**CNC machining centre for furniture panels**

**Who and why**
- Joinery and furniture shops that rout, saw and drill panels in small batches.
- One operator must load one half of the table while the other half is being cut. The front must stay open over its full length.

**Work**
- Field 4,000 × 1,200 mm. Workpieces up to 180 mm high must pass.
- Panels up to 150 kg, slid to their stops by one person.
- Routing with 7.5 kW at up to 18,000 rpm. Sawing and horizontal drilling at any angle in plan.
- Rows of at least six holes at 32 mm pitch in one stroke, lengthwise and crosswise.
- At least 15 tools changed automatically, each up to 6 kg and 60 kg in all.
- Rapid travel 80 m/min in plan, 25 m/min in height.
- Side force at the cutter 1,500 N. The cutter should yield no more than 0.5 mm.

**Site**
- Floor space 7.5 × 4.7 m with everything in motion, without fence and control cabinets.
- Machine mass up to 6,500 kg, lifted on the riggers' 65 mm round bars.
- Dusty hall. Chips and offcuts must leave at one end.

**Must fit**
- Customers' HSK-F63 tools (DIN 69893).
- 400 V three-phase, 50 A; air at 6 bar; the hall's 315 mm extraction hose from above.
- Emergency stop of category 1 to EN 60204-1. Fence, safety mats and cabinets come with the installation.

**Business**
- 60 machines a year.
- Works cost no more than €90,000.

**Our shop**
- We are a plate and welding shop with a small machining department.
- The laser takes sheets up to 2.5 m long.
- Our milling machines take nothing longer than 1.5 m.

**Design reasoning**

**What moves, and what stays open**

A table that carries the panel past a fixed head needs about twice the field, 8 m, and the hall gives 7.5 m. So the panel lies still. A portal would be stiffer, but its front leg would travel through the loading zone. I choose a column that runs behind the table and carries an arm reaching forward over it.

The column's stroke is 4,700 mm and the head's 2,075 mm, which covers the field with room for tool changes. With hoses, conveyor and overtravel, the machine sweeps about 6.6 × 4.2 m.

**An arm with no front support**

The arm is a steel tube of 305 × 254 × 12.7 mm with a smaller tube welded on top as a spine. With the spindle fully forward it overhangs the column by 1,525 mm. The cutter's 1,500 N bends the main tube sideways by 1,500 × 1,525³ / (3 × 210,000 × 1.84 × 10⁸) = 0.05 mm. Twist adds about 0.02 mm at the tool tip. That leaves most of the 0.5 mm for column, guides, saddle and slide.

The head weighs about 450 kg. Fully forward, it tries to lift the rear X rail with 4.4 kN × 1,515 / 760 = 8.8 kN, less what column and magazine give back. Plain rollers would come off, so X, Y and Z run on profile rails that also hold downwards. The two X rails are size 45, 760 mm apart, and their blocks stand 460 mm apart. Six levelling feet stand beside the front main beam, which takes the most weight.

**A straight bed without a large mill**

A mineral-cast bed averaging only 250 mm thick would weigh 5.68 × 2.4 × 0.25 × 2.4 = 8.2 t, over the limit for the whole machine. The bed is therefore welded from eleven laser-cut ribs and long sawn tubes. The slopes, the chip wall and the chain trough each come in three lengths of 1,880 mm, because halves of 2,820 mm don't fit the laser.

Our mills can't finish the bed or the arm, and sending every weldment out would eat into the cost target. Instead, a ground master is aligned over each seat and steel-filled epoxy is cast under it, about 3 mm thick. The resin copies the master's face and, where needed, its locating edge. The column's feet are bedded on their guide blocks with the same resin, with jack screws levelling the arm until the resin sets.

**Reaching 80 m/min**

A 40 mm ball screw 4.8 m long whirls at about 480 rpm, even with both ends fixed. At a lead of 40 mm, 80 m/min needs 2,000 rpm. Rack and pinion does it, and costs less than a linear motor.

- **X:** 15 Nm × 10 / 0.0405 m = 3.7 kN, or 3.4 kN after losses, with 9 kN at peak. Column, arm, head and magazine come to about 1,400 kg, so the peak gives 6.4 m/s².
- **Y:** 7.5 Nm × 8 / 0.030 m = 2.0 kN, or 1.85 kN after losses. That exceeds the cutting force by about a quarter.
- **Z:** this stroke is only 440 mm, so a 32 × 10 ball screw suits it. 6 Nm × 2π / 0.010 m × 0.9 gives 3.4 kN, against about 2 kN of hanging weight. The screw can run back, so the motor has a spring-applied brake.

Slotted motor flanges and a setting screw adjust the mesh of both pinions.

**One spindle, every angle**

The bought electrospindle takes the HSK-F63 tools directly. Saws and horizontal drills for any angle sit in angle heads, whose torque pin locks into a toothed ring round the spindle's nose. The ring's drive gives 1 Nm × 20 × 5 = 100 Nm before losses, about 80 Nm after them.

**Fourteen drills at 32 mm**

Separate motors don't fit at this pitch. Gears of module 2 with 16 teeth have exactly 32 mm between centres, so one 2.2 kW motor drives the whole L: seven drills along X, and seven more along Y. Neighbours turn opposite ways and need right- and left-hand drills.

Each quill enters from below through a 25 mm bore, which its 36 mm gear can't pass. The gear goes on from above, onto a key, and a circlip keeps it. It is a sliding fit, because a press force would go through the quill's bearings. An air cylinder raises the drill unit by 250 mm when the router works.

**Tools travel with the column**

A standing magazine beyond the bed's end would need a longer X stroke, and each change could cost a 4.7 m trip. The 18-place plate therefore hangs behind the arm, where the spindle reaches it with its own Y and Z strokes.

At 1,080 tool forks a year I wouldn't pay for a mould. They are cut from 8 mm acetal sheet, and a V rib is milled to fit the tools' gripper groove. A 6 kg tool pulls with 6 × 6.4 = 38 N at peak braking; I estimate the fork's grip at 120 N.

**Holding and loading the panel**

Eight supports slide by hand on two round guides, four in each half, and spring-applied brakes hold them. At 480 a year, 1.45 m each, we need about 700 m of beam. That pays for an extrusion die, and the profile brings both vacuum channels with it.

One channel holds the cups and the other the panel. A large cup resists 0.08 N/mm² × 13,000 mm² × 0.5 = 520 N, so four hold 2,080 N. Each half has four large cups and a small one of its own, ten in all, as a single set would leave nothing to load the other half on.

Two lifting bars in each half raise the panel 11 mm above the cups for sliding. With 32 mm cylinders a bar would lift only 860 N, too little for the heaviest panel's 1,470 N when it lies off centre. With 50 mm it lifts 860 × (50/32)² = 2,100 N. Bar, rods and rollers take about 40 N of that and the two return springs at most 300 N, which leaves 1,760 N.

On bare bars, at a friction of 0.25, the push would be 0.25 × 1,470 = 370 N, too much for one person. Eleven ball rollers therefore stand on each bar, as the panel slides both lengthwise and crosswise. They are 30 mm high, and the cylinders' stroke is only 80 mm, or the panel would pass over its stops.

**Dust, chips and lines**

Each tool unit has its own hood. An air-driven gate opens only the working unit's hose, so the 315 mm outlet isn't shared. Chips fall down sloped sheets onto a 320 mm belt that leaves at the right end. Three energy chains carry the lines to column, saddle and slide. Pumps, spindle cooler and connector box stand behind the bed.

**Building and servicing it**

The bed is welded, painted and levelled, then its seats are cast. Conveyor, rails, rack and panel supports follow, then column, saddle, Z drive, spindle with its hood, drill unit, extraction and magazine. Dowel holes between slide and spindle bracket, and between gear lid and drill bars, are reamed as matched sets. Six covers in the front slope open the hose bay. A window in the slide reaches the screw's coupling.

**Check against the brief**

- **Field and open front:** met. Strokes of 4,700 × 2,075 mm cover the 4,000 × 1,200 mm, and no post stands in front.
- **Loading one half during a cut:** missed near the middle, where head and arm reach over the other half and the mats stop the machine if the loader stands there. Further out it is met, as each half has its own five cups. Can the buyer live with cuts near the middle waiting until the loader steps back?
- **Height 180 mm:** met, with 212 mm under the arm's end cover. The drawn router cuts no deeper than its 74 mm of free length.
- **Panel 150 kg:** lifting isn't shown for every position. One bar has 1,760 N for the panel's 1,470 N, but each of its two cylinders, 730 mm apart, has only 880 N. With the panel's centre more than 72 mm off their middle, one bar alone can't lift it. Stronger cylinders, or a setting of the bars that always shares the weight, must be worked out. Sliding by one person is to be tested: at an assumed rolling friction of 0.05 it takes 0.05 × 1,470 = 74 N. Whether the balls mark soft panels, and whether they still roll freely among chips and dust, is to be tested too.
- **Spindle, sawing and drilling angles:** met by the bought spindle, with 7.5 kW and 18,000 rpm, and the ring's full turn.
- **Hole rows and tool places:** met, with seven holes lengthwise, eight crosswise and 18 places. The forks' grip and a magazine loaded with 60 kg are to be tested.
- **Rapid travel:** to be tested. The gearing needs about 3,150 rpm in X, 3,400 in Y and 2,500 in Z.
- **0.5 mm at 1,500 N:** to be tested; only the arm's 0.07 mm is worked out.
- **Floor space:** met, 6.6 × 4.2 m of the 7.5 × 4.7 m.
- **Mass and lifting:** mass met by estimate, 5,450 kg of the 6,500 kg allowed. Four sockets with 69.85 mm bores take the bars; the lift itself is to be tested.
- **Chips and offcuts:** met for chips and for offcuts up to about 250 mm wide and 90 mm high, which is the room between the slopes and under the end wall's opening. Larger ones must be taken out by hand. Is that acceptable to the buyer, or must the program cut them up first? Against the hall's dust the rail carriages have wipers, but the racks lie open, so their wear is to be tested.
- **Tools and supplies:** met. Rated motor powers add up to about 26 kW, but router and drills take turns. I estimate 24 kVA drawn at once, and the supply gives about 35 kVA. The spindle takes HSK-F63, the cylinders run on 6 bar, and the outlet fits the 315 mm hose.
- **Emergency stop:** to be tested. The drives brake first, then torque is cut; X needs about 0.14 m.
- **€90,000:** not costed. Resin seats, racks and the extruded beam serve it, but bought parts and shop hours must be added up before release.

These weak spots remain:

- The end buffers don't cover a full-speed runaway. X carries about 1,240 J against 1,000 J. Y carries 400 J against 120 J, so its buffer alone stops the head only from 0.73 m/s. Both axes need buffers for the full energy plus the motor's push; their size, mounts and cost in stroke have to be worked out.
- The arm sags about 0.2 mm more as the head runs forward, 0.12 mm by bending and 0.07 mm by twist, which shows in cutting depth. The control must correct Z by the head's position; that correction isn't worked out yet.
- X is driven at the rear only, so hard starts with the head forward load the guides sideways. The blocks' load and life under this must be calculated, and the acceleration lowered if they fall short.
- Small panels that cover fewer than three large cups can't take the full cutting force. A panel torn loose can hit the loader, and three cups leave only 60 N to spare. Panels on three or fewer need mechanical clamps, whose force has to be worked out.
- A stiff panel can rest on only three balls. The heaviest then puts 1,470 / 3 = 490 N on each, and the rollers drawn are rated for 250 N. They must be exchanged for ones rated for at least 500 N.

The model below doesn't have the clamps, the larger buffers, the stronger ball rollers and a sure lift for the heaviest panel yet, and I won't release it without them.

design.py (build123d, millimetres) builds the pieces and their assembly, and ends with product, the parts list, where each made piece names the folder of its shop programs. Its other words: bodies: what moves as one, the first standing still; joins: how the copies of a body hold; joints: a tree, each at 0 in the pose drawn; stops: copies that meet at the end of a range; couples: gears, screws, belts and cables; cables: drawn only; order: each copy with the way it comes from, and how far; show: about six seconds of the product at work; slings: cloth or cord fast to two bodies; carries: the load of its use; yearly: how many are made in a year; spec: the ratings, loads, sizes and flows of such a product; drives: what moves each axis; tools: tool points with their payload; tolerances: datums, sizes and fits that matter, by piece. Part 1 of 7:

FILE: design.py
"""Cantilever CNC woodworking centre with a 4000 x 1200 field: X, Y, Z and C axes, drill unit, plate magazine, console table."""
import math
from contextlib import contextmanager
from functools import cache

from build123d import *


# x runs along the bed from its left end, y from the front wall to the rear, z up from the floor.
# Pieces that belong to one place are drawn in the frame of their link (bed, console, column, head, drill unit, magazine), the others about their own origin.
UP, DOWN, LEFT, RIGHT, FRONT, REAR = (0, 0, 1), (0, 0, -1), (-1, 0, 0), (1, 0, 0), (0, -1, 0), (0, 1, 0)
T2, T3, T5, T6, T8, T10, T13, T19, T25 = 1.9, 3.04, 4.76, 6.35, 7.94, 9.53, 12.7, 19.05, 25.4  # stock sheet and plate
PITCH = {3: 0.5, 4: 0.7, 5: 0.8, 6: 1, 8: 1.25, 10: 1.5, 12: 1.75, 16: 2, 20: 2.5}
CLEAR = {3: 3.4, 4: 4.5, 5: 5.5, 6: 6.6, 8: 9, 10: 11, 12: 13.5}
HEAD = {3: 5.5, 4: 7, 5: 8.5, 6: 10, 8: 13, 10: 16, 12: 18}  # ISO 4762
SINK = {5: 9.5, 6: 11, 8: 15, 10: 18, 12: 20}  # counterbores
GLAND, GLAND_PITCH = 25, 1.5  # M25 x 1.5 conduit thread
SENSOR, SENSOR_PITCH = 18, 1  # M18 x 1 inductive switch
PRESS, SHRINK, LEAD_IN = 0.02, 0.04, 0.5  # interference of a part that is also shut in, and of one that the fit alone holds; chamfer at the mouth of a seat
SETTING_SCREW, LUG_GAP, LUG_AXIS, MESH_TRAVEL = 35, 4, 9, 1.5  # M8 screws set the pinions' mesh and the belt's tracking
ELBOW_THREAD, ELBOW_RISE, ELBOW_REACH = 5, 12, 18.5  # push-in elbow M5 for a tube 4
KEYWAY = {12: (4, 1.8), 16: (5, 2.3), 32: (10, 3.3), 40: (12, 3.3)}  # DIN 6885, by shaft: width, depth in the hub
FREE_KEYWAY = 0.06  # DIN 6885 free fit: a keyway 5 D10 is so much wider than its key's size
FLAT_HEAD = 13.44  # ISO 10642 M6
WELD_PLAY, BUTT_GAP, HOSE_WALL = 0.2, 0.04, 1
TAKE_UP_SCREW, TAKE_UP = 110, (-25, 60)  # M8; the head drum's travel from where it is drawn, 1.5 % of the drums' distance in all


def row(first, pitch, count):
    return [first + pitch * k for k in range(count)]


def grid(us, vs):
    return [(u, v) for u in us for v in vs]


def about(middle, width):
    return middle - width / 2, middle + width / 2


def ring(diameter, count, first=0, centre=(0, 0)):
    turns = [math.radians(first + 360 * k / count) for k in range(count)]
    return [(centre[0] + diameter / 2 * math.cos(a), centre[1] + diameter / 2 * math.sin(a)) for a in turns]


X_RANGE, Y_RANGE, Z_RANGE, OVERTRAVEL = (-4700, 0), (-1295, 780), (-440, 0), 40  # tools change at Y 770, Z -435
X_BUFFER, Y_BUFFER, Z_BUFFER = 100, 50, 20  # lengths
DRILL_LIFT, DRILL_ADVANCE, HOOD_DROP, STOP_STROKE, BAR_STROKE = 250, 70, 160, 125, 80

# ---- Profile rails (DIN 645): width, height, hole pitch, screw, counterbore depth; then the block: height over the seat,
# width, length, hole pitch along and across, thread, thread depth
RAIL = {45: (45, 38, 105, 12, 17), 30: (28, 26, 80, 8, 12), 25: (23, 22, 60, 6, 9), 20: (20, 17.5, 60, 5, 8.5)}
BLOCK = {45: (70, 86, 171, 80, 60, 12, 17), 30: (45, 60, 97, 40, 40, 8, 11), 25: (36, 70, 84, 45, 57, 8, 14), 20: (30, 63, 78, 40, 53, 6, 10)}
RAIL_END = 20

# ---- Bed
BED_L = 5680
FRAME_X = (20, BED_L - 20)
WALL_Z = (110, 710)
SEAMS, SEAM_GAP = (520, 2070, 3090, 4635), 2
END_DEPTH = 1430
RIB_PITCH = 507.5
RIB_X = row(272.5, RIB_PITCH, 11)
FOOT_X, OUTRIGGER_X = RIB_X[1::2], RIB_X[2:-1:2]
REAR_FOOT_X, MIDDLE_FOOT_X, MIDDLE_STUD_Y = RIB_X[:1] + FOOT_X + RIB_X[-1:], RIB_X[::2], 1670  # the middle row carries the front main beam
FOOT_TUBE, FOOT_L, FOOT_OUT, FOOT_MITRE, FOOT_STUD = 88.9, 420, 165, 55, 62
FOOT_Z, FOOT_WALL, FOOT_PAD = WALL_Z[0] - FOOT_TUBE, 9.525, (57.15, 44, 25.4)
HATCH_Y, HATCH_Z, HATCH_LAP = (380, 880), (150, 420), 24  # reaches the belt's tail bearings
HATCH_SCREWS, BLOW_GUN_AT = grid((HATCH_Y[0] - HATCH_LAP / 2, HATCH_Y[1] + HATCH_LAP / 2), HATCH_Z), (90, 660)
LIGHT_BEAM = (101.6, 50.8, 6.35, 9.5)  # width, height, wall, corner
GUIDE_Z, GUIDE_BEDDING = (740, 660), 3  # seats of the front and the rear console guide, and the resin under them
FRONT_BEAM_Y, MID_BEAM_Y = (T6, T6 + LIGHT_BEAM[0]), (1340, 1340 + LIGHT_BEAM[0])
FRONT_BEAM_Z, MID_BEAM_Z = ((z - GUIDE_BEDDING - LIGHT_BEAM[1], z - GUIDE_BEDDING) for z in GUIDE_Z)
MAIN_BEAM = (152.4, 406.4, 9.525, 19)
MAIN_BEAM_Y, MAIN_BEAM_Z = (1530, 2320), (560 - MAIN_BEAM[1], 560)
BED_REAR = MAIN_BEAM_Y[1] + MAIN_BEAM[0] / 2
DECK_Z = 500
SECTION_L = (FRAME_X[1] - FRAME_X[0]) / 3  # long sheets come in three lengths for the laser's table
SECTION_X = row(FRAME_X[0], SECTION_L, 3)
FRONT_SLOPE, REAR_SLOPE = ((150, 735), (490, 352)), ((MID_BEAM_Y[0], 640), (742, 352))  # both end 2 over the belt, inside its edges
SLOPE_HATCH, SLOPE_HATCH_LAP, SLOPE_HATCHES = (840, 290), 20, grid(about(SECTION_L / 2, 920), (295,))  # reach the hoses behind the front wall
SLOPE_HATCH_SCREWS = grid((-390, 0, 390), about(0, SLOPE_HATCH[1] + SLOPE_HATCH_LAP))
CHIP_WALL_TOP = 880
RECESS_X, RECESS_W, RECESS_Z, RECESS_DEPTH = (1800, 4365), 240, (230, 665), 90
VALVE_SPOTS, VALVE_NECK, VALVE_NECK_L, VALVE_PORT = grid((-60, 60), (365, 585)), 50, 14, 11
ELBOW_X, ELBOW_Z, PLUG_X = (790, 1040, 1170, 1290, 3310, 3450, 3580, 3825), 575, (910, 3705)
PIPE_D, PIPE_WALL, PIPE_L, PIPE_Z, PIPE_OFF = 88.9, 9.525, 1060, 72, 213  # lifting sockets, and their distance from the nearer rib
FRONT_SOCKETS, REAR_SOCKETS = ((3, -1), (7, 1)), ((2, -1), (8, 1))  # rib, and side of it
PIPE_X, PIPE_OUT = [RIB_X[k] + side * PIPE_OFF for k, side in FRONT_SOCKETS], 25
WALL_SCREWS, HOOK_AT, HOOK_SCREWS = [(48, 587), (78, 587)], (4685, 605), [(0, 30), (0, 60)]
SCALE_X, SCALE_Z, SCALE_T = (290, 4440), (712, 762.8), 25.4
SCALE_SCREWS = [(x, 721) for x in row(365, 500, 9)]
RULE_X, RULE_L, RULE_W, TICK_PITCH, TICK = 350, 1000, 20, 10, 0.3  # four lengths, for setting the consoles
STOP_SWITCH_X, STOP_SWITCH_Y = 200, -27
STOP_SWITCH_SCREWS = [(STOP_SWITCH_X + s, 721) for s in (-60, 60)]
KEYPAD_X, KEYPAD_Y, KEYPAD_SCREWS = (30, 4535), 45, [(10, 40), (50, 40)]
STOP_BUTTON_AT, STOP_BUTTON_SCREWS = (KEYPAD_X[1] + 130, 65), [(-42, 0), (42, 0)]  # for the right field, beyond its keypad
STOP_BAR_X, STOP_BAR = (175, 4400), (76.2, 50.8, 6.35, 9.5)
STOP_BAR_TOP = MID_BEAM_Z[1] + STOP_BAR[1]
SIDE_STOP_Y, SIDE_STOP_SCREWS = (290, 1200), [(0, -45), (0, 45)]
VACUUM_MAIN, VACUUM_MAIN_L, VACUUM_MAIN_X, VACUUM_MAIN_AT = (101.6, 101.6, 3.175, 6.35), 1200, (700, 3230), (260, 290)  # one for each field
VACUUM_PORTS, PUMP_PORT, STUB_L = row(620, 70, 4), 200, 35
HOSE_STUB, PUMP_STUB, VACUUM_HOSE, PUMP_HOSE = (11.112, 1.2), (34.925, 1.6), 14, 42  # tubes: diameter, wall; hoses: outside
AIR_MAIN, AIR_MAIN_D, AIR_POST_X = (1045, 680), 19.05, (1026, 2200, 3370)
AIR_PORT_X, PORT_BLOCK = [x + 170 for x in AIR_POST_X], 31.75

# ---- X axis
X_SEAT_BAR, X_SEAT_T, X_SEAT_W = 22.225, 25, (76.2, 114.3)  # the bar, and the bar with its resin
X_RAIL_Y, X_RAIL_Z = (MAIN_BEAM_Y[0], MAIN_BEAM_Y[1] - 30), MAIN_BEAM_Z[1] + X_SEAT_T
X_RAIL_HOLES = row(55, RAIL[45][2], 54)
X_RACK_X, X_RACK_Y, X_RACK_H = (680, 5630), (2342, 2368), 29  # module 3, drawn up to its pitch line
X_RACK_SCREWS = [(x, 2353) for x in row(710, 326, 16)]
X_PINION_D, X_RATIO = 81, 10
X_BUFFER_Y, X_BUFFER_Z, TIE = 1910, 625, (38.1, 127)
DECK_W, HAND_HOLE = MAIN_BEAM_Y[1] - MAIN_BEAM_Y[0] - MAIN_BEAM[0] - 2 * WELD_PLAY, (220, 160)
SHELF_Y, SHELF_L = (2610, 2990), 1104
PUMP_SCREWS = grid((-230, 130), (-140, 140))
UNIT_X, UNIT_FOOT, UNIT_SCREWS, BED_EARTH = 380, 8, grid((-90, 90), (-160, 160)), (215, 0)
TROUGH_Y, TROUGH_Z = (BED_REAR + T3, 2585), 175
CHAIN_H, CHAIN_SIDE, CHAIN_WALL, CHAIN_LINK, CHAIN_FOOT, CHAIN_TOE = 60, 14, 1.8, 67, 4, 20
CHAIN_CLAMP_SCREWS = [(-10, -25), (-10, 25)]  # from the clamp's step
X_CHAIN_Y, X_CHAIN_W, X_CHAIN_R, X_CHAIN_FIXED, X_CHAIN_LOOP = 2492, 140, 150, 3050, 5500

# ---- Chip conveyor
BELT_Y, BELT_W, BELT_T = 630, 320, 3
DRUM_X, DRUM_Z, DRUM_D, DRUM_L, DRUM_WALL, DRUM_SHAFT = (125, 5900), 290, 114.3, 330, 6.35, 25
DRUM_CROWN = 1.5  # the diameter falls by so much over each outer third
SIDE_Y = about(BELT_Y, 360)  # inner faces of the side members
SIDE_BAR_X, SIDE_BAR_Z = (255, 5690), (224, 351)
FLANGE_BOLTS, FLANGE_L, FLANGE_W, FLANGE_FOOT = 99, 130, 71, 13  # UCFL 205
WORM_FLANGE, WORM_SCREWS = 125, grid(about(0, FLANGE_BOLTS), about(0, FLANGE_BOLTS))
ROLLER_X, ROLLER_D, ROLLER_AXLE = [x + 150 for x in RIB_X[2:9:3]], 30, 12  # carry the return run
ROLLER_Z, ROLLER_SPAN = DRUM_Z - DRUM_D / 2 - BELT_T - ROLLER_D / 2, SIDE_Y[1] - SIDE_Y[0] + 2 * T6

# ---- Consoles
CONSOLE_X = (1240, 1490, 2105, 2355, 3145, 3385, 3855, 4090)
CONSOLE_W, CONSOLE_Y, CONSOLE_Z = 110, (-20, 1430), (810, 900)
GUIDE_Y, GUIDE_X = (57, 1390), (215, 4360)
GUIDE_D, GUIDE_RISE, GUIDE_H = 30, 37, 70  # supported shaft: diameter, centre over the seat, block's top over the seat
GUIDE_SCREWS = [(x, 22 * (-1) ** k) for k, x in enumerate(row(315, 265, 16))]
CONSOLE_FLOOR, CONSOLE_SCREW_X = 10, (-33, 33)
RISER_H = GUIDE_Z[0] - GUIDE_Z[1]
FIELD_STOP_X, FIELD_STOP_W = 2620, 40  # keeps each field's consoles within reach of their hoses
STOP_PIN_X, STOP_PIN_Y, STOP_PIN_D, STOP_NOSE = 32.5, (250, 1280), 16, 24  # nose M24 x 1.5
# Two vacuum channels run under the top. The first holds the cups through orifices; the second holds the panel through valves that shut when uncovered
CHANNELS, CHANNEL_D, CHANNEL_THREAD, CHANNEL_TAPPED = [(-12, 885), (9, 885)], 12.5, 14, 15
PORT_Y, ORIFICE, PORT_VALVE = row(340, 105, 9), 1.2, 10
END_Y, END_Z, END_STEP = (-138, -38, 22), (747, 933), 820  # red end: front, back of its foot, back of its cheeks
END_SCREWS, HOSE_Y, HOSE_GLAND, VALVE_BLOCK_H = [(5, 835), (5, 882)], -88, 40, 50
LEVER_AT, LEVER_TURN, BUTTON_AT = (-12, 892), 180, (33, 868)
LED_Y, LED_L, LED_W, LED_Z, LED_GROOVE, LED_ROOM, BOARD_T = 700, 1160, 20, 858, 7, 3.5, 1.6
LED_SCREWS = [(LED_Y + s * (LED_L / 2 - 6), LED_Z) for s in (-1, 1)]
LED_HOLE = 3.5  # for M3, with room for the scatter between the board's two ends
BAR_CYLINDER_W = 65
BAR_X, BAR_W, BAR_Z, BAR_CYLINDER_Y = (CONSOLE_W + BAR_CYLINDER_W) / 2, 25.4, (876, 901.4), (420, 1150)
BAR_CYLINDER_SCREWS = [(-23, 835), (23, 835)]
BAR_ROLLER_Y, BAR_ROLLER_H = row(55, 130, 11), 30  # with the bar's stroke they lift a panel 11 over the cups, and still under the stops' tips
LEAD_HOLES = [(-1.5, 335), (-1.5, 1215)]
REGULATOR_AT, REGULATOR_Y, REGULATOR_W = (105, 675), -125, 96
CUP_H, CUP_LIP = 100, (5, 12)
LARGE_CUPS, SMALL_CUPS = ((0, 340), (0, 620), (1, 340), (2, 400), (4, 340), (4, 620), (5, 340), (6, 400)), ((2, 580), (6, 580))  # console, y; a set for each field

# ---- Column and arm: x from the arm's left face
COLUMN = Pos(5110, 0, 0)
X_BLOCK_X = (-130, 330)
TIE_X = sum(X_BLOCK_X) / 2
X_STOPS = (X_RANGE[0] - OVERTRAVEL, X_RANGE[1] + OVERTRAVEL)
X_POST_X = [COLUMN.position.X + TIE_X + end + side * (TIE[0] / 2 + X_BUFFER) for end, side in zip(X_STOPS, (-1, 1))]  # the posts' inner faces
DECK_L = (X_POST_X[1] - X_POST_X[0]) / 3
FOOT_BAR, FOOT_BAR_OUT, BLOCK_BEDDING = (720, 152.4, 34.925), 44.4, 3.175
FOOT_BAR_Z = (X_RAIL_Z + BLOCK[45][0] + BLOCK_BEDDING, X_RAIL_Z + BLOCK[45][0] + BLOCK_BEDDING + FOOT_BAR[2])
ARM = (304.8, 254, 12.7, 25)
ARM_Y, ARM_Z = (-350, 2431), (1235, 1235 + ARM[1])
ARM_SPARE_HOLES = grid(about(0, 125) + about(2140, 125), (1315, 1375))
COLUMN_X, COLUMN_Y, COLUMN_Z, COLUMN_R = (60, 450), (1600, 2220), (FOOT_BAR_Z[1], ARM_Z[0] - T19), 20
COLUMN_RIB_PLAY = 1.2  # in length and width, for the scatter of the bent shells
SPINE = (203.2, 76.2, 9.525, 14)
SPINE_X, SPINE_Z = (ARM[0] - SPINE[0], ARM[0]), (ARM_Z[1], ARM_Z[1] + SPINE[1])
X_DRIVE = (390, X_RACK_Y[1] + X_PINION_D / 2)
DRIVE_PLATE_X, DRIVE_PLATE_Y = (X_DRIVE[0] - 140, X_DRIVE[0] + 150), (X_RAIL_Y[1] + FOOT_BAR_OUT, X_RAIL_Y[1] + FOOT_BAR_OUT + 203.2)
X_GUARD_SCREWS = [(x, FOOT_BAR_Z[1] - T25 / 2) for x in about(X_DRIVE[0], 70)]
X_LIMITS = grid((X_DRIVE[0] - 110, X_DRIVE[0] + 120), (sum(X_RACK_Y) / 2,))  # each drops out as it leaves its end of the rack; the left one is the reference too
Y_SEAT, Y_SEAT_BAR = (50.8, 12.5), 9.525  # width, and height with its resin; the bar alone
Y_RAIL_AT = ((-Y_SEAT[1], 1277), (SPINE_X[0] - Y_SEAT[1], 1530))  # seat's face, height
Y_RAIL_HOLES = row(-320, RAIL[30][2], 35)
Y_RACK_X, Y_RACK_Y, Y_RACK_H = (122, 144), (30, 2300), 24  # module 2, drawn up to its pitch line
Y_RACK_SCREWS = [(134, y) for y in row(65, 275, 9)]
Y_PINION_D, Y_RATIO = 60, 8
Y_BUFFER_X, Y_BUFFER_Z = 15, 1525
END_PLATE = [(-45, 1212), (112, 1212), (112, 1226), (335, 1226), (335, 1565), (108, 1565), (108, 1455), (-18, 1430), (-18, 1262), (-45, 1240)]
END_PLATE_SCREWS = grid((45, 260), (1280, 1420))
ARM_EDGE_SCREWS, SPINE_EDGE_SCREWS = [(300, 1375)], [(300, 1507), (300, 1540)]
CAM_Y, CAM_Z, CAM_SCREWS = (20, 200), 1425, (60, 160)
TRAY_X, TRAY_Y = (158, 298), (-60, 2400)
TRAY_SCREWS = [(sum(TRAY_X) / 2, y) for y in (-30, 1130, 2370)]
Y_CHAIN_W, Y_CHAIN_R, Y_CHAIN_FIXED, Y_CHAIN_LOOP, Y_CHAIN_END = 128, 195, 1050, 240, 1310
LUBE_AT, IO_BOX_AT, SIDE_UNIT_SCREWS = (1760, 960), (2040, 960), [(0, -125), (0, 125)]  # on the column's right wall
COLUMN_EARTH = (1900, 1150)
RISER_X, RISER_Z = (150, 290), (820, 1330)  # the cables are tied to a strip behind the boom

# ---- Head: x from the arm's left face, y from the saddle's middle
HEAD_Y = 1310
HEAD_FRAME = COLUMN * Pos(0, HEAD_Y, 0)
SADDLE_Y, SADDLE_Z, Y_BLOCK_Y = (-250, 250), (1215, 1998), (-200, 200)
SADDLE_X = (Y_RAIL_AT[0][0] - BLOCK[30][0] - 25, Y_RAIL_AT[0][0] - BLOCK[30][0])
HANGER_X = (Y_RAIL_AT[1][0] - BLOCK[30][0] - T19, Y_RAIL_AT[1][0] - BLOCK[30][0])
LEDGE_Z = (1600, 1600 + T19)
Y_DRIVE = (Y_RACK_X[0] - Y_PINION_D / 2, 110)
Y_STOPS = (ARM_Y[0] + T19 + Y_BUFFER - HEAD_Y - SADDLE_Y[0], ARM_Y[1] - Y_BUFFER - HEAD_Y - SADDLE_Y[1])
Y_SENSOR = (90, CAM_Z)
Y_LIMITS = [(sum(Y_RACK_X) / 2, rack + inward - HEAD_Y - end) for rack, inward, end in zip(Y_RACK_Y, (5, -5), Y_RANGE)]  # they drop out as they leave the rack
Z_CHAIN_Y, Z_CHAIN_W, Z_CHAIN_R, Z_CHAIN_LOOP, Z_CHAIN_ENDS = -360, 128, 100, 1930, (2200, 2020)  # hangs behind the slide, and its loop sinks by half the stroke; heights of its ends on slide and saddle
HEAD_VALVES_AT, SADDLE_EARTH, SLIDE_EARTH = (-85, 1775), (-215, 1930), (0, 2220)
CHEEK_X, CHEEK_Y, CHEEK_T, CHEEK_Z = (-169, SADDLE_X[0]), (-142, 142), 31.75, (1300, 2300)
Z_RAIL_HOLES, Z_BLOCK_Z = row(1340, RAIL[25][2], 16), (1830, 2190)
SCREW_X, SCREW_D, SCREW_LEAD, SCREW_TOP, SCREW_L, JOURNAL = -138, 32, 10, 1968, 610, 25
NUT_Z, NUT_D, NUT_SCREWS = 1852, 50, [(32.5 * math.sin(math.radians(a)), 32.5 * math.cos(math.radians(a))) for a in (0, 45, 135, 180, 225, 315)]  # DIN 69051
BEARING_D, BEARING_W = 52, 15  # 7205 and NU 205
SCREW_BLOCK_X, SCREW_BLOCK_W, SCREW_BLOCK_H = (SADDLE_X[0] - 101.6, SADDLE_X[0]), 127, 38.1
BEARING_NIP, C_NIP = 0.6, 0.2  # outer rings stand so far out of their seats, so that the cover clamps the narrowest one too
TOP_COVER_Z, LOW_COVER_Z = SCREW_TOP + 2 * BEARING_W, SCREW_TOP - SCREW_L - 2 * BEARING_W
TOP_BLOCK_Z, LOW_BLOCK_Z = TOP_COVER_Z - BEARING_NIP - SCREW_BLOCK_H, LOW_COVER_Z + BEARING_NIP
NUT_FLANGE, NUT_L, SCREW_BLOCK_BORE = 12, 78, 45
Z_STOPS = (LOW_BLOCK_Z + SCREW_BLOCK_H + Z_BUFFER - NUT_Z + NUT_FLANGE, TOP_BLOCK_Z - Z_BUFFER - NUT_Z - NUT_L)
Z_LIMITS = [(0, NUT_Z + 57 + Z_RANGE[1]), (0, NUT_Z - 10 + Z_RANGE[0])]  # they read the nut's bracket; the upper one is the reference too
SCREW_BLOCK_SCREWS, COVER_SCREWS = (-45, 45), ring(72, 4, 45)
Z_MOTOR_Z = 2130
SLIDE_X = (CHEEK_X[0] - BLOCK[25][0] - T25, CHEEK_X[0] - BLOCK[25][0])
SLIDE_Y, SLIDE_Z = (-450, 235), (1600, 2245)
NUT_BRACKET_SCREWS = grid((-32, 32), (NUT_Z + 13, NUT_Z + 38))
SPINDLE, NOSE_Z, SPINDLE_W, SPINDLE_Z = (-360, 60), 1520, 140, (1620, 2020)
SPINDLE_SCREWS = grid((SPINDLE[1] - 85, SPINDLE[1] + 85), (1715, 1765, 1970))
SPINDLE_DOWELS, DOWEL_SLOT = [(SPINDLE[1], 1740), (SPINDLE[1], 1945)], 2  # the lower one locates the spindle's foot; the upper one squares it, in an upright slot so much longer than wide
NOSE_PLATE_SCREWS = grid(about(SPINDLE[0], 112), about(SPINDLE[1], 112))
NOSE_D, C_BEARING_D, C_BEARING_Z = 100, 125, (1584, 1597)
C_MODULE, C_TEETH, C_RATIO, C_BACKLASH = 2, (100, 20), 20, 0.03  # with the torque pin's play an angle head has 0.05 degrees
C_DRIVE = (SPINDLE[0], SPINDLE[1] - C_MODULE * sum(C_TEETH) / 2)
C_PINION_TURN = 180 / C_TEETH[1]  # half a tooth
C_RETAINER_SCREWS, C_GUARD_SCREWS = ring(146, 4, 45), [(x, C_DRIVE[1] - 35) for x in about(C_DRIVE[0], 36)]
HSK_FLANGE, HSK_TAPER, TOOL_L = 63, 38, 150  # HSK-F63, DIN 69893
HSK_GROOVE, HSK_SLOT, HSK_GROOVE_Z, HSK_APEX, HSK_FLANK = 55, 3.75, -18, 51.3, 30  # its gripper groove: root, root's width, middle; diameter and half angle of the V's apex
HOOD_DECK_Z, HOOD_STAY_Y, HOOD_STAY_SCREWS = 1690, 192, [(217, 1725), (217, 1770), (217, 1890)]
HOOD_RAIL_Y, HOOD_BLOCK_Z, HOOD_CYLINDER_Z, HOOD_CYLINDER_W = 200, (1850, 2080), (1925, 2190), 54  # the hood sinks until its brush meets the panel
HOOD_CYLINDER_SCREWS = grid(about(HOOD_RAIL_Y, 38), (1940, 2175))
CARRIAGE_X = (SLIDE_X[0] - BLOCK[20][0] - T19, SLIDE_X[0] - BLOCK[20][0])  # the plates on the hood's and the drill unit's blocks
HIGH_NECK, HIGH_NECK_D, HIGH_NECK_TOP = (-745, 75), 254, 2250
HIGH_HOOD = [((-710, -560), (-60, 200), HOOD_DECK_Z + 1.65, 30), ((-880, -560), (-75, 345), 1810, 60), ((-880, -610), (-60, 210), 2085, 72)]  # x, y, z, corner
HIGH_BRUSH_X, HIGH_BRUSH_Y, HIGH_BRUSH_Z, BRUSH_W = (-722, -242), (-122, 240), 1548, 12
HIGH_BRUSH_SCREWS = grid((-500, -320), (HIGH_BRUSH_Y[0] + BRUSH_W / 2, HIGH_BRUSH_Y[1] - BRUSH_W / 2)) + [(HIGH_BRUSH_X[1] - BRUSH_W / 2, -70)]
DUCT_X, DUCT_Y, DUCT_Z = (-148, 50), (-495, 240), (2402, 2778)
GATE_Y, GATE_RIM, DUCT_RIB_Y = -740, 26, (-690, -325)  # the left wall runs on forward as the blast gate's guide
SPIGOTS, SPIGOT_L = ((-215, 2600), (75, 2615)), 80
OUTLET, OUTLET_D, ELBOW_R, SWIVEL_D, SWIVEL_Z, ELBOW_TOP = (-300, 2590), 315, 330, 390, 3160, 3330
OUTLET_SCREWS = ring(350, 4, 45, OUTLET)
LEG_SCREWS = [(-115, 2215), (-115, 2275)]
GATE_SCREWS, GATE_ROD, GATE_TAB_Y, GATE_PLAY = [(-640, 2611), (-390, 2611)], (DUCT_X[0] - T3 - T6 - 16, 2633), GATE_Y - 10, 0.6
GATE_STROKE = SPIGOTS[1][0] - SPIGOTS[0][0]
CHAIN_ARM_Y = (-90, 0)
DRILL_RAIL_Y, DRILL_RAIL_HOLES, DRILL_BLOCK_Z = (-410, -220), row(1630, RAIL[20][2], 10), (1660, 1860)
LIFT_Y, LIFT_W, LIFT_Z, LIFT_L, LIFT_BRACKET_Z = -315, 75, 1555, 371, (2213.25, SLIDE_Z[1])
LIFT_SCREWS, LIFT_BRACKET_SCREWS = grid(about(LIFT_Y, 56), (1575, 1895)), [(y, sum(LIFT_BRACKET_Z) / 2) for y in about(LIFT_Y, 44)]

# ---- Drill unit: x and y from the spindle in the corner of the L
DRILL_AT = (-610, -210)
DRILL_FRAME = HEAD_FRAME * Pos(*DRILL_AT, 0)
DRILL_PITCH, DRILL_ROW, QUILL_D, QUILL_SHAFT, GEAR_MODULE, GEAR_W, GEAR_ROOM, GEAR_BACKLASH = 32, 7, 25, 12, 2, 12, 17, 0.1
QUILLS = [(x, 0) for x in row(DRILL_PITCH * (DRILL_ROW - 1), -DRILL_PITCH, DRILL_ROW)] + [(0, y) for y in row(-DRILL_PITCH, -DRILL_PITCH, DRILL_ROW)]
QUILL_COLLAR, GEAR_SLIP, GEAR_END_PLAY, QUILL_CHAMFER = (18, 1.5), 0.03, 0.2, 0.3  # a quill's gear slides onto its key, between a collar and a circlip
CIRCLIP_T, CIRCLIP_GROOVE, CIRCLIP_SLOT, CIRCLIP_EDGE = 1, 11.5, 1.1, 0.8  # DIN 471 12 x 1: thickness; the groove's diameter and width; full shaft beyond it
CIRCLIP_B, CIRCLIP_LUG, CIRCLIP_LUG_W, CIRCLIP_HOLE, CIRCLIP_GAP = 1.8, 3.3, 3.4, 1.7, 3.3  # width of its back; the lugs' height, width, holes and gap
DRILL_MOTOR = (DRILL_PITCH * DRILL_ROW, 0)
CARRIER_X = tuple(x - DRILL_AT[0] for x in CARRIAGE_X)
DRILL_BAR_Z, LID_TOP, BIT_TIP = (1366, 1493), 1493 + T25, 1285
X_BAR_Y, Y_BAR_W, Y_BAR_END = (-48, 40.9), 69.85, -250
X_BAR_SCREWS, BAR_TIE_SCREWS = grid((-28, 22), (1390, 1465)), [(-24, 1380), (-24, 1410)]
CARRIER_RIB_Y, CARRIER_RIB = (-165, -45), 25.4  # on the carrier's back, between the guides
LID_SCREWS_X, LID_SCREWS_Y = [(-27, 30), (64, 30), (64, -30), (144, 30), (144, -30), (305, 0)], grid((-27, 27), (-80, -208))
LID_DOWEL, LID_DOWELS_X, LID_DOWELS_Y = 6, [(28, -32), (305, 28)], [(27, -110), (-27, -180)]
AIR_PORT_Z, AIR_TUBE = 1440, 4  # a port for each quill
AIR_PORTS_REAR, AIR_PORTS_LEFT = [(x, AIR_PORT_Z) for x, _ in QUILLS[:DRILL_ROW]], [(y, AIR_PORT_Z) for _, y in QUILLS[DRILL_ROW:]]
AIR_TUBE_HOLES = [(x, 62.5) for x, _ in QUILLS[:DRILL_ROW]] + [(-62, y) for _, y in QUILLS[DRILL_ROW:]]
CROSS_HEAD_HOLES, LARGE_BUSH = [(185, -135), (205, -135)], 14
DECK_SCREWS = [(27, -144), (112, -30), (112, 30), (305, -35)]
CROSS_HEAD_AT, CROSS_HEAD_SCREWS = (185, -160), grid((-195, -125), (1440, 1490))
LOW_NECK, LOW_NECK_D, LOW_NECK_TOP = (140, -279), 203.2, 1850
LOW_HOOD_X, LOW_HOOD_Y, LOW_HOOD_Z, LOW_HOOD_CORNER = (-78, 328), (-388, 68), (1320, LID_TOP), 36
SHOULDER = [((-50, 328), (-388, -160), LID_TOP + T2, 36), ((33, 247), (-386, -172), 1635, 58)]
LOW_BRUSH_Z = (1280, 1340)
LOW_BRUSH_FRONT, LOW_BRUSH_LEFT = [(x, 1331) for x in (10, 240)], [(y, 1331) for y in (-300, -20)]
BOX_X, BOX_Y, BOX_Z, BOX_WALL = (-58, 62), (-150, -10), (1630, 1848), 3
BOX_SCREWS, BOX_FOOT_SCREWS = grid(about(sum(BOX_X) / 2, 80), (1650, 1828)), [(0, 28), (36, 28)]
DRIVER_BOARD, DRIVER_SCREWS = (80, 120), grid((-34, 34), (-54, 54))
VALVE_SCREWS, VALVE_BASE = [(2, 1600), (2, 1700)], 10.5

# ---- Magazine: from its axis, at the top of its plate
MAGAZINE = (SPINDLE[0], 2520, 1063)
MAGAZINE_FRAME = COLUMN * Pos(*MAGAZINE)
PLACES, PLACE_R, PLATE_D, PICKUP = 18, 380, 680, 270
FORK_SCREWS, FORK_W, FORK_BARB, FORK_PIN, FORK_PIN_X = [(-62, -22), (-62, 22)], 98, 0.8, 8, -62  # the pin locates the fork and clocks an angle head
FORK_POCKET, FORK_PLAY, FORK_THROAT_X, FORK_LEAD = 58.2, 0.1, 9, 15  # over the V rib's tip; the rib's play in the groove; the lead-in's start and angle
BOOM_X, BOOM_Y, BOOM_Z = (-660, ARM[0]), (ARM_Y[1] + T13, 2610), (1160, 1332)
PAD_W, SLEW_D, SLEW_BORE, SLEW_H = 177.8, 165, 80, 22  # crossed roller bearing RU124X, ten M5 in each ring
SLEW_OUTER_SCREWS, SLEW_INNER_SCREWS, HUB_SCREWS, INDEXER_SCREWS = ring(148, 10), ring(97, 10, 18), ring(52, 4, 45), ring(90, 4, 45)
HUB_SHAFT = 30
ANGLE_HEADS = {210: "Saw head", 290: "Tilting saw head", 90: "Tilting drill head"}

# ---- Materials and finishes
# Steel plates, sheets and beams that are too large to tumble have all cut edges broken 0.3 to 0.5 by hand, with a flap disc, before they are welded or coated.
STEEL, ALUMINIUM, GEAR_STEEL = "mild steel S235", "aluminium 6061-T6", "case-hardening steel 16MnCr5"
WHITE, RED, GREY, BLACK = "#deded8 paint", "#b3121f paint", "#8c8f92 paint", "#17171a plastic"
PIECES = {}


def made(name, material, finish, **more):
    """Lists the function below it as a piece that the shop makes."""
    PIECES[name] = {"folder": name.lower().replace(" ", "_"), "material": material, "finish": finish, **more}
    return cache


def bought(name, what, material, finish, grams, threads=(), **more):
    """Lists the function below it as a bought piece."""
    PIECES[name] = {"bought": what, "material": material, "finish": finish, "grams": grams, **({"threads": list(threads)} if threads else {}), **more}
    return cache


def thread(d, points, way, depth, male=False, pitch=None):
    return [{"male": male, "d": d, "pitch": pitch or PITCH[d], "from": list(p), "to": [a - depth * w for a, w in zip(p, way)]} for p in points]


# ======================================================================================== features
def at_x(x, spots):
    return [(x, y, z) for y, z in spots]


def at_y(y, spots):
    return [(x, y, z) for x, z in spots]


def at_z(z, spots):
    return [(x, y, z) for x, y in spots]


def moved(spots, du=0, dv=0):
    return [(u + du, v + dv) for u, v in spots]


def across(axis, span):
    """The sketch plane for a feature that runs along an axis over a span; its u and v are the other two axes in order."""
    return {"x": Plane.YZ.offset(min(span)), "y": Plane.XZ.offset(-max(span)), "z": Plane.XY.offset(min(span))}[axis]


def block(x, y, z, mode=Mode.ADD):
    with Locations(tuple(sum(span) / 2 for span in (x, y, z))):
        Box(*(abs(b - a) for a, b in (x, y, z)), mode=mode)


def prism(axis, span, corners, radius=0, mode=Mode.ADD):
    with BuildSketch(across(axis, span)) as sketch:
        with BuildLine():
            Polyline(*corners, close=True)
        make_face()
        if radius:
            fillet(sketch.vertices(), radius)
    extrude(sketch.sketch, abs(span[1] - span[0]), dir=across(axis, span).z_dir, mode=mode)


def pad(axis, span, u, v, radius=0, mode=Mode.ADD):
    prism(axis, span, [(u[0], v[0]), (u[1], v[0]), (u[1], v[1]), (u[0], v[1])], radius, mode)


def rod(axis, span, d, spots=((0, 0),), mode=Mode.ADD):
    with Locations(*[across(axis, span).location * Pos(u, v) for u, v in spots]):
        Cylinder(d / 2, abs(span[1] - span[0]), align=(Align.CENTER, Align.CENTER, Align.MIN), mode=mode)


def bore(axis, span, d, spots=((0, 0),)):
    rod(axis, span, d, spots, Mode.SUBTRACT)


def box_tube(axis, span, middle, section):
    w, h, wall, r = section
    pad(axis, span, about(middle[0], w), about(middle[1], h), r)
    pad(axis, span, about(middle[0], w - 2 * wall), about(middle[1], h - 2 * wall), r - wall, Mode.SUBTRACT)


def turned(profile, mode=Mode.ADD):
    """A body of revolution about z, from (diameter, z) corners."""
    with BuildSketch(Plane.XZ) as sketch:
        with BuildLine():
            Polyline(*[(d / 2, z) for d, z in profile], close=True)
        make_face()
    revolve(sketch.sketch.faces(), Axis.Z, mode=mode)


def seat(axis, span, d, spots=((0, 0),), mouth=None):
    """A bore with a lead-in, or a countersink as wide as mouth, at span[0]."""
    bore(axis, span, d, spots)
    depth = (mouth - d) / 2 if mouth else LEAD_IN
    plane = across(axis, (span[0], span[0] + math.copysign(depth, span[1] - span[0])))
    radii = (d / 2 + depth, d / 2)[::1 if (span[0] < span[1]) != (axis == "y") else -1]
    with Locations(*[plane.location * Pos(u, v) for u, v in spots]):
        Cone(*radii, depth, align=(Align.CENTER, Align.CENTER, Align.MIN), mode=Mode.SUBTRACT)


def tapped(axis, face, depth, size, spots):
    """Blind threads from a face, depth with its sign; the core hole runs three pitches further."""
    bore(axis, (face, face + depth), size, spots)
    bore(axis, (face, face + depth + math.copysign(3 * PITCH[size], depth)), round(size - PITCH[size] + 0.01, 1), spots)


def doweled(axis, face, depth, size, spots):
    """Blind reamed holes that grip a dowel, depth with its sign."""
    bore(axis, (face, face + depth), size - PRESS, spots)
    bore(axis, (face, face + depth + math.copysign(3, depth)), size - 0.3, spots)


def air_ports(axis, face, spots):
    """Threads for push-in elbows, drilled on to the row of quills."""
    bore(axis, (face, face - math.copysign(6, face)), ELBOW_THREAD, spots)
    bore(axis, (face, 0), ELBOW_THREAD - PITCH[ELBOW_THREAD], spots)


def slots(axis, span, width, reach, spots):
    """Slots along the sketch's first axis, whose middle lines run from reach[0] to reach[1] about the spots."""
    with BuildSketch(across(axis, span)) as sketch:
        with Locations(*moved(spots, sum(reach) / 2)):
            SlotCenterToCenter(reach[1] - reach[0], width)
    extrude(sketch.sketch, abs(span[1] - span[0]), dir=across(axis, span).z_dir, mode=Mode.SUBTRACT)


def hexagon(flats, span):
    prism("z", span, ring(flats / math.cos(math.pi / 6), 6))


def counterbored(axis, span, size, spots, depth=None):
    """Clearance holes whose counterbores open at span[0]."""
    bore(axis, span, CLEAR[size], spots)
    bore(axis, (span[0], span[0] + math.copysign(depth or size + 1, span[1] - span[0])), SINK[size], spots)


def keyway(shaft, span, play=0):
    width, depth = KEYWAY[shaft]
    block((0, shaft / 2 + depth), about(0, width + play), span, Mode.SUBTRACT)


def parallel_key(shaft, span):
    """The parallel key that comes with a bought shaft."""
    width, depth = KEYWAY[shaft]
    block((0, shaft / 2 + depth - 0.2), about(0, width - 0.04), span)


def folded(panels, t, r, chain=False):
    """Bent sheet from its inner faces. The first two corners of each further panel lie on its bend, which joins it to the first panel (in a chain, to the one before)."""
    panels = [[Vector(p) for p in corners] for corners in panels]
    middles = [sum(corners, Vector()) / len(corners) for corners in panels]
    flats, normals, bends = [list(corners) for corners in panels], {}, []

    def beyond(corners, start, way):
        kept = []
        for p, q in zip(corners, corners[1:] + corners[:1]):
            a, b = (p - start).dot(way), (q - start).dot(way)
            kept += [p] * (a > -1e-6) + ([p + (q - p) * (a / (a - b))] if a * b < -1e-9 else [])
        return kept

    for k in range(1, len(panels)):
        pair, start = (k - 1 if chain else 0, k), panels[k][0]
        line = (panels[k][1] - start).normalized()
        ways = [((middles[i] - start) - line * (middles[i] - start).dot(line)).normalized() for i in pair]
        back = r / math.tan(math.radians(ways[0].get_angle(ways[1])) / 2)
        for i, way, other in zip(pair, ways, ways[::-1]):
            flats[i] = beyond(flats[i], start + way * back, way)
            normals[i] = (way * other.dot(way) - other).normalized()
        bends.append((pair, start, line, ways, back))
    solids = [Solid.extrude(Face(Wire.make_polygon(corners)), normals[i] * t) for i, corners in enumerate(flats)]
    for pair, start, line, ways, back in bends:
        spans = [[(p - start).dot(line) for p in flats[i] if abs((p - start).dot(way) - back) < 1e-4] for i, way in zip(pair, ways)]
        low, high = max(map(min, spans)), min(map(max, spans))
        a, b = (normals[i] for i in pair)
        centre, mid = start + line * low + ways[0] * back - a * r, (a + b).normalized()
        arcs = [Edge.make_three_point_arc(*(centre + n * radius for n in (a, mid, b))) for radius in (r, r + t)]
        ends = [Edge.make_line(centre + n * r, centre + n * (r + t)) for n in (a, b)]
        solids.append(Solid.extrude(Face(Wire(arcs + ends)), line * (high - low)))
    add(solids[0].fuse(*solids[1:], tol=1e-5).clean())


def bent(axis, span, corners, t, r):
    """Bent sheet of one section, from the corners of its inner side."""
    spot = lambda w, u, v: {"x": (w, u, v), "y": (u, w, v), "z": (u, v, w)}[axis]
    folded([[spot(span[0], *p), spot(span[1], *p), spot(span[1], *q), spot(span[0], *q)] for p, q in zip(corners, corners[1:])], t, r, chain=True)


def octagon(x, y, corner):
    return [(x[1], y[0] + corner), (x[1] - corner, y[0]), (x[0] + corner, y[0]), (x[0], y[0] + corner),
            (x[0], y[1] - corner), (x[0] + corner, y[1]), (x[1] - corner, y[1]), (x[1], y[1] - corner)]


def mantle(low, high, half):
    """The front (0) or rear (1) half of a hood's mantle between two eight-sided sections; the seams lie in the middle of the side faces."""
    rims = []
    for x, y, z, corner in (low, high):
        seam, corners = sum(high[1]) / 2 + (half - 0.5) * BUTT_GAP, octagon(x, y, corner)[4 * half:4 * half + 4]
        rims.append(at_z(z, [(corners[0][0], seam), *corners, (corners[-1][0], seam)]))
    folded([[rims[0][k], rims[1][k], rims[1][k + 1], rims[0][k + 1]] for k in range(5)], T2, 8, chain=True)


def spur(module, teeth, span, backlash):
    """An involute spur gear about z, 20 degrees, with a tooth on +x that is thinner by the backlash."""
    pitch, tip, root = module * teeth / 2, module * (teeth / 2 + 1), module * (teeth / 2 - 1.25)
    base = pitch * math.cos(math.radians(20))
    involute = lambda r: math.tan(math.acos(base / r)) - math.acos(base / r)
    half = lambda r: (math.pi / 2 - backlash / module) / teeth + involute(pitch) - involute(max(r, base))
    low, edges = max(base, root), []
    for k in range(teeth):
        spot = lambda r, side, k=k: Vector(r * math.cos(2 * math.pi * k / teeth + side * half(r)), r * math.sin(2 * math.pi * k / teeth + side * half(r)), min(span))
        for side in (-1, 1):
            edges += [Edge.make_three_point_arc(*(spot(r, side) for r in (low, (low + tip) / 2, tip)))] + ([Edge.make_line(spot(root, side), spot(low, side))] if low > root else [])
        edges += [Edge.make_three_point_arc(spot(tip, -1), spot(tip, 0), spot(tip, 1)), Edge.make_line(spot(root, 1), spot(root, -1, k + 1))]
    extrude(Face(Wire(edges)), abs(span[1] - span[0]), dir=UP)


def ribbed_hose(d, start, through, end):
    """A wired hose that leaves a neck upward and enters a spigot along +x, with a plain cuff at each end."""
    cuff, start, end = 50, Vector(start), Vector(end)
    path = Edge.make_spline([start + Vector(UP) * cuff, *map(Vector, through), end - Vector(RIGHT) * cuff], [Vector(UP), Vector(RIGHT)])
    count, u = 2 * round(path.length / 30), Vector(REAR)
    planes = [Plane(start, x_dir=u, z_dir=UP)]
    for k in range(count + 1):
        way = path % (k / count)
        u = (u - way * u.dot(way)).normalized()
        planes.append(Plane(path @ (k / count), x_dir=u, z_dir=way))
    planes.append(Plane(end, x_dir=u, z_dir=RIGHT))
    outer = [Wire.make_circle(d / 2 + HOSE_WALL + 3 * (k % 2 == 0 and 0 < k < count + 2), p) for k, p in enumerate(planes)]
    inner = [Wire.make_circle(d / 2, p) for k, p in enumerate(planes) if k % 2 or k in (0, count + 2)]
    ends = [Face(outer[k], [inner[k]]) for k in (0, -1)]
    add(Solid(Shell([*Shell.make_loft(outer, True).faces(), *Shell.make_loft(inner, True).faces(), *ends])).fix())


def energy_chain(width, radius, lower, upper, foot_side):
    """An energy chain whose loop turns about y at x = 0 and bulges to +x; its runs reach back by lower and upper, the lower one lying on z = 0."""
    length = lower + math.pi * radius + upper
    links = round(length / CHAIN_LINK)

    def spot(s, out):
        turn = min(max(s - lower, 0) / radius, math.pi)
        run = min(s - lower, 0) - max(s - lower - math.pi * radius, 0)
        return run + (radius + out) * math.sin(turn), CHAIN_H / 2 + radius - (radius + out) * math.cos(turn)

    def cheek(h):
        rims = [[p for a, b in spans for p in (spot(a, side * (h - 8)), spot(a + 8, side * h), spot(b - 8, side * h))] + [spot(length, side * (h - 8))] for side in (1, -1)]
        return rims[0] + rims[1][::-1]

    spans, h = [(length * k / links, length * (k + 1) / links) for k in range(links)], CHAIN_H / 2
    outline = lambda y, corners: Wire.make_polygon(at_y(y, corners))
    plate = Solid.extrude(Face(outline(width / 2, cheek(h))), (0, -CHAIN_SIDE, 0))
    plate -= Solid.extrude(Face(outline(width / 2 - CHAIN_WALL, cheek(h - CHAIN_WALL))), (0, -CHAIN_SIDE, 0))  # the links' cheeks are cored from inside
    bars = [[spot(s, side * out) for s, out in ((a + 14, h - 0.5), (b - 14, h - 0.5), (b - 14, h - 0.5 - CHAIN_WALL), (a + 14, h - 0.5 - CHAIN_WALL))] for a, b in spans for side in (1, -1)]
    bars = [Solid.extrude(Face(outline(width / 2 - CHAIN_SIDE, bar)), (0, 2 * CHAIN_SIDE - width, 0)) for bar in bars]
    with BuildPart(mode=Mode.PRIVATE) as ends:
        block((-lower, 20 - lower), about(0, width), (0, CHAIN_FOOT))  # bracket of the fixed end
        bore("z", (0, CHAIN_FOOT), CLEAR[6], grid((7 - lower,), (-30, 30)))
        block((-upper, 60 - upper), (foot_side * (width / 2 - 1), foot_side * (width / 2 + CHAIN_TOE)), (2 * radius, 2 * radius + CHAIN_FOOT))  # foot of the moving end
    add(plate.fuse(plate.mirror(Plane.XZ), *bars, *ends.solids()), clean=False)


# ======================================================================================== standard parts
@cache
def make_screw(size, length):  # ISO 4762
    with BuildPart() as part:
        rod("z", (-length, 0), size)
        rod("z", (0, size), HEAD[size])
        with BuildSketch(Plane.XY.offset(size)):
            RegularPolygon({3: 2.5, 4: 3, 5: 4, 6: 5, 8: 6, 10: 8, 12: 10}[size] / 2, 6, major_radius=False)
        extrude(amount=-0.55 * size, mode=Mode.SUBTRACT)
    return part.part


@cache
def make_flat_screw():  # ISO 10642 M6 x 35
    with BuildPart() as part:
        turned([(0, -35), (6, -35), (6, 3 - FLAT_HEAD / 2), (FLAT_HEAD, 0), (0, 0)])
        with BuildSketch():
            RegularPolygon(2, 6, major_radius=False)
        extrude(amount=-2.3, mode=Mode.SUBTRACT)
    return part.part


def plain_nut(size, flats, height):
    with BuildPart() as part:
        hexagon(flats, (0, height))
        bore("z", (0, height), size)
    return part.part


@cache
def make_nut(size):  # ISO 4032
    return plain_nut(size, *{6: (10, 5.2), 8: (13, 6.8), 12: (18, 10.8), 20: (30, 18)}[size])


def hexagon_screw(length):  # ISO 4017 M8
    with BuildPart() as part:
        rod("z", (-length, 0), 8)
        hexagon(13, (0, 5.3))
    return part.part


def make_setting_screw():
    return hexagon_screw(SETTING_SCREW)


def make_take_up_screw():
    return hexagon_screw(TAKE_UP_SCREW)


def dowel_pin(d, length):  # ISO 2338
    with BuildPart() as part:
        turned([(0, 0), (d - 1, 0), (d, 0.15 * d), (d, length - 0.15 * d), (d - 1, length), (0, length)])
    return part.part


def rail_section(size, span, play=0, mode=Mode.ADD):
    w, h = RAIL[size][0] / 2 + play, RAIL[size][1]
    side = [(w, -play), (w, 0.45 * h), (w - 0.13 * h, 0.58 * h), (w - 0.13 * h, 0.68 * h), (w, 0.8 * h), (w, h + play)]
    prism("x", span, side + [(-y, z) for y, z in side[::-1]], mode=mode)


def profile_rail(size, holes):
    """A profile rail along x from its first hole, its seat on z = 0."""
    _, height, pitch, screw, sunk = RAIL[size]
    with BuildPart() as part:
        rail_section(size, (-RAIL_END, pitch * (len(holes) - 1) + RAIL_END))
        counterbored("z", (height, 0), screw, grid(row(0, pitch, len(holes)), (0,)), sunk)
    return part.part


def block_holes(size):
    return grid(about(0, BLOCK[size][3]), about(0, BLOCK[size][4]))


def guide_block(size):
    height, width, length, _, _, screw, deep = BLOCK[size]
    with BuildPart() as part:
        block(about(0, length), about(0, 1.9 * RAIL[size][0]), (0.15 * height, height - 2))  # end caps and wipers
        block(about(0, 0.74 * length), about(0, width), (height - deep - (4 if size > 25 else 0), height))
        rail_section(size, about(0, length), 0.1, Mode.SUBTRACT)
        bore("z", (height - deep, height), screw, block_holes(size))
    return part.part

def listed_guide(axis, size, length, rail_grams, block_grams):
    what = f"profile rail and carriage {size}, preloaded, {length:.0f} long"
    bought(f"{axis} rail", what, "bearing steel", "ground steel", rail_grams)
    bought(f"{axis} block", what, "bearing steel", "ground steel", block_grams, thread(BLOCK[size][5], at_z(BLOCK[size][0], block_holes(size)), UP, BLOCK[size][6]))


listed_guide("X", 45, 5605, 58300, 3600)
listed_guide("Y", 30, 2760, 12400, 900)
listed_guide("Z", 25, 940, 3000, 600)
listed_guide("Drill", 20, 580, 1300, 400)


def make_x_rail():
    return profile_rail(45, X_RAIL_HOLES)


def make_y_rail():
    return profile_rail(30, Y_RAIL_HOLES)


def make_z_rail():
    return profile_rail(25, Z_RAIL_HOLES)


def make_drill_rail():
    return profile_rail(20, DRILL_RAIL_HOLES)


def make_x_block():
    return guide_block(45)


def make_y_block():
    return guide_block(30)


def make_z_block():
    return guide_block(25)


def make_drill_block():
    return guide_block(20)


# Servo drives: flange square, pilot, screw pitch, screw, reducer's length, motor's length, shaft, shaft's length
SERVO = {"X": (140, 110, 112, 10, 185, 325, 40, 106), "Y": (115, 80, 92, 8, 135, 245, 32, 52), "C": (80, 50, 64, 6, 105, 150, 16, 45),
         "Z": (126, 95, 102, 8, 0, 255, 24, 50), "Drill": (110, 60, 88, 8, 0, 300, QUILL_SHAFT, LID_TOP - DRILL_BAR_Z[1] - 2)}
FLANGE_T = 14


def servo_screws(axis, centre=(0, 0)):
    return grid(about(centre[0], SERVO[axis][2]), about(centre[1], SERVO[axis][2]))


def servo_flange(axis):
    size, pilot, _, screw, *_ = SERVO[axis]
    pad("z", (0, FLANGE_T), about(0, size), about(0, size), 6)
    rod("z", (-4, 0), pilot - 0.04)
    bore("z", (0, FLANGE_T), CLEAR[screw], servo_screws(axis))
    if axis in ("X", "Y"):  # slots, so that the pinion can be set to its rack
        with BuildSketch() as sketch:
            with Locations(*servo_screws(axis)):
                SlotCenterToCenter(2 * MESH_TRAVEL, CLEAR[screw], 90 * (axis == "X"))
        extrude(sketch.sketch, FLANGE_T, mode=Mode.SUBTRACT)


def motor_case(axis):
    size, _, pitch, screw, reducer, length, shaft, _ = SERVO[axis]
    top = reducer + length
    with BuildPart() as part:
        if not reducer:
            servo_flange(axis)
        prism("z", (reducer or FLANGE_T, top - 40), octagon(about(0, size), about(0, size), size - pitch + 1.6 * screw))
        rod("z", (top - 40, top), 0.75 * size)  # encoder
        rod("y", (0, size / 2 + 16), 0.2 * size, grid(about(0, 0.32 * size), (top - 58,)))  # power and feedback sockets
        bore("z", (reducer - 4, top - 80), shaft + 0.2)
    return part.part


def motor_rotor(axis, keyed=False):
    *_, reducer, length, shaft, out = SERVO[axis]
    with BuildPart() as part:
        rod("z", (reducer / 2 + 0.5 if reducer else -out, reducer + length - 80.1), shaft)
        if keyed:
            parallel_key(shaft, (1 - out, 11 - out))
    return part.part


def reducer_case(axis):
    size, _, _, _, length, _, shaft, _ = SERVO[axis]
    with BuildPart() as part:
        servo_flange(axis)
        rod("z", (FLANGE_T, length), 0.88 * size)
        bore("z", (-4, length), shaft + 0.2)
    return part.part


def reducer_shaft(axis, key_turn=0):
    *_, length, _, shaft, out = SERVO[axis]
    with BuildPart() as part:
        turned([(0, -out), (shaft - 2, -out), (shaft, 1 - out), (shaft, length / 2), (0, length / 2)])
        with Locations(Rot(0, 0, key_turn)):
            parallel_key(shaft, (2 - out, 20 - out))
    return part.part


def listed_gearmotor(axis, what, kilos):
    for name, finish, share in (("motor", "#2a2c30 paint", 0.54), ("rotor", "bright steel", 0.035), ("reducer", GREY, 0.4), ("reducer shaft", "bright steel", 0.025)):
        bought(f"{axis} {name}", what, "steel", finish, round(1000 * kilos * share))


listed_gearmotor("X", "AC servo motor 400 V 4 kW, 15 Nm, 40 Nm peak, with spring-applied brake 24 V 22 Nm, encoder, thermal protector and planetary reducer 10:1, slotted flange", 45)
listed_gearmotor("Y", "AC servo motor 400 V 2 kW, 7.5 Nm, 20 Nm peak, with spring-applied brake 24 V 11 Nm, encoder, thermal protector and planetary reducer 8:1, slotted flange", 22.5)
listed_gearmotor("C", "AC servo motor 400 V 0.4 kW, 1 Nm, 3 Nm peak, with brake, multi-turn absolute encoder, thermal protector and planetary reducer 20:1", 5.5)


def make_x_motor():
    return motor_case("X")


def make_x_rotor():
    return motor_rotor("X")


def make_x_reducer():
    return reducer_case("X")


def make_x_reducer_shaft():
    return reducer_shaft("X")


def make_y_motor():
    return motor_case("Y")


def make_y_rotor():
    return motor_rotor("Y")


def make_y_reducer():
    return reducer_case("Y")


def make_y_reducer_shaft():
    return reducer_shaft("Y")


def make_c_motor():
    return motor_case("C")


def make_c_rotor():
    return motor_rotor("C")


def make_c_reducer():
    return reducer_case("C")


def make_c_reducer_shaft():
    return reducer_shaft("C", C_PINION_TURN)


def cellular_buffer(size, stud, stud_l):
    with BuildPart() as part:
        turned([(0, -stud_l), (stud, -stud_l), (stud, 0), (size, 0), (size, 0.9 * size), (0.85 * size, size), (0, size)])
    return part.part


@bought("Buffer", "cellular polyurethane buffer 50 x 50, 120 J, stud M10 x 12", "rubber", "black rubber", 80, thread(10, [(0, 0, 0)], UP, 12, True))
def make_buffer():
    return cellular_buffer(Y_BUFFER, 10, 12)


@bought("Large buffer", "cellular polyurethane buffer 100 x 100, 1000 J, stud M12 x 24", "rubber", "black rubber", 550, thread(12, [(0, 0, 0)], UP, 24, True))
def make_large_buffer():
    return cellular_buffer(X_BUFFER, 12, 24)


# No machine here takes the bed or the arm, so their guide faces are not milled but cast: once a weldment is finished and levelled, a ground master
# is aligned over each seat and the gap under it is filled with resin, which copies its face and its locating edge
RESIN = "steel-filled epoxy resin for machine beddings, 160 MPa, poured in place"


def bedding(name, grams):
    return bought(name, f"{RESIN} ({name.lower()})", "resin", "#45474b plastic", grams)


def resin_strip(x, y, z, holes, edge=None):
    """holes: screw size and spots, kept open by plugs; edge: from where to where the locating edge stands."""
    with BuildPart() as part:
        block(x, y, z)
        if edge:
            block(x, edge, (z[1], z[1] + 3))
        for size, spots in holes:
            bore("z", z, CLEAR[size], spots)
    return part.part


@bought("Reference switch", "inductive switch M18 x 1, 24 V PNP", "brass", "nickel", 60, thread(SENSOR, [(0, 0, 0)], UP, 68, True, SENSOR_PITCH))
def make_reference_switch():
    with BuildPart() as part:
        rod("z", (-68, 0), SENSOR)
    return part.part


@bought("Switch nut", "lock nut M18 x 1", "brass", "nickel", 7, thread(SENSOR, [(0, 0, 4)], UP, 4, False, SENSOR_PITCH))
def make_switch_nut():
    return plain_nut(SENSOR, 24, 4)


@bought("Lead gland", "cable gland M25 x 1.5 with an insert for its lines", "PA6", BLACK, 18, thread(GLAND, [(0, 0, 0)], UP, 9, True, GLAND_PITCH))
def make_lead_gland():
    with BuildPart() as part:
        turned([(0, -9), (GLAND, -9), (GLAND, 0), (29, 0), (29, 24), (22, 30), (0, 30)])
        hexagon(30, (0, 7))
        bore("z", (-9, 30), 14)
    return part.part


@bought("Push-in elbow", "push-in elbow M5, 4 mm tube, swivelling, 10 bar", "brass", "nickel", 5, thread(ELBOW_THREAD, [(0, 0, 0)], UP, 4, True))
def make_push_in_elbow():
    with BuildPart() as part:
        turned([(0, -4), (ELBOW_THREAD, -4), (ELBOW_THREAD, 0), (7, 0), (7, 4), (10.5, 4), (10.5, 17.25), (0, 17.25)])
        hexagon(8, (0, 4))
        rod("x", (0, ELBOW_REACH), 9.5, [(0, ELBOW_RISE)])
        bore("z", (-4, ELBOW_RISE + 2.5), 2.5)
        bore("x", (0, ELBOW_REACH), AIR_TUBE, [(0, ELBOW_RISE)])
    return part.part


@bought("Earth lug", "ring cable lug M6 for 10 mm2", "copper", "tin", 5)
def make_earth_lug():
    with BuildPart() as part:
        pad("z", (0, 1), (-6, 12), (-6, 6), 4)
        block((9, 24), (-3.5, 3.5), (0, 7))
        bore("z", (0, 1), CLEAR[6])
    return part.part


@made("Setting lug", STEEL, WHITE)
def make_setting_lug():  # from the face that its screw pushes
    z = (LUG_GAP, LUG_GAP + T13)
    with BuildPart() as part:
        block((-LUG_AXIS, T19 - LUG_AXIS), about(0, 30), z)
        bore("z", z, 8)
    return part.part


# ======================================================================================== bed
def on_slope(slope, y):
    (y0, z0), (y1, z1) = slope
    return z0 + (y - y0) * (z1 - z0) / (y1 - y0)


def slope_top(slope, y):
    (y0, z0), (y1, z1) = slope
    return on_slope(slope, y) + T3 * math.hypot(1, (z1 - z0) / (y1 - y0))
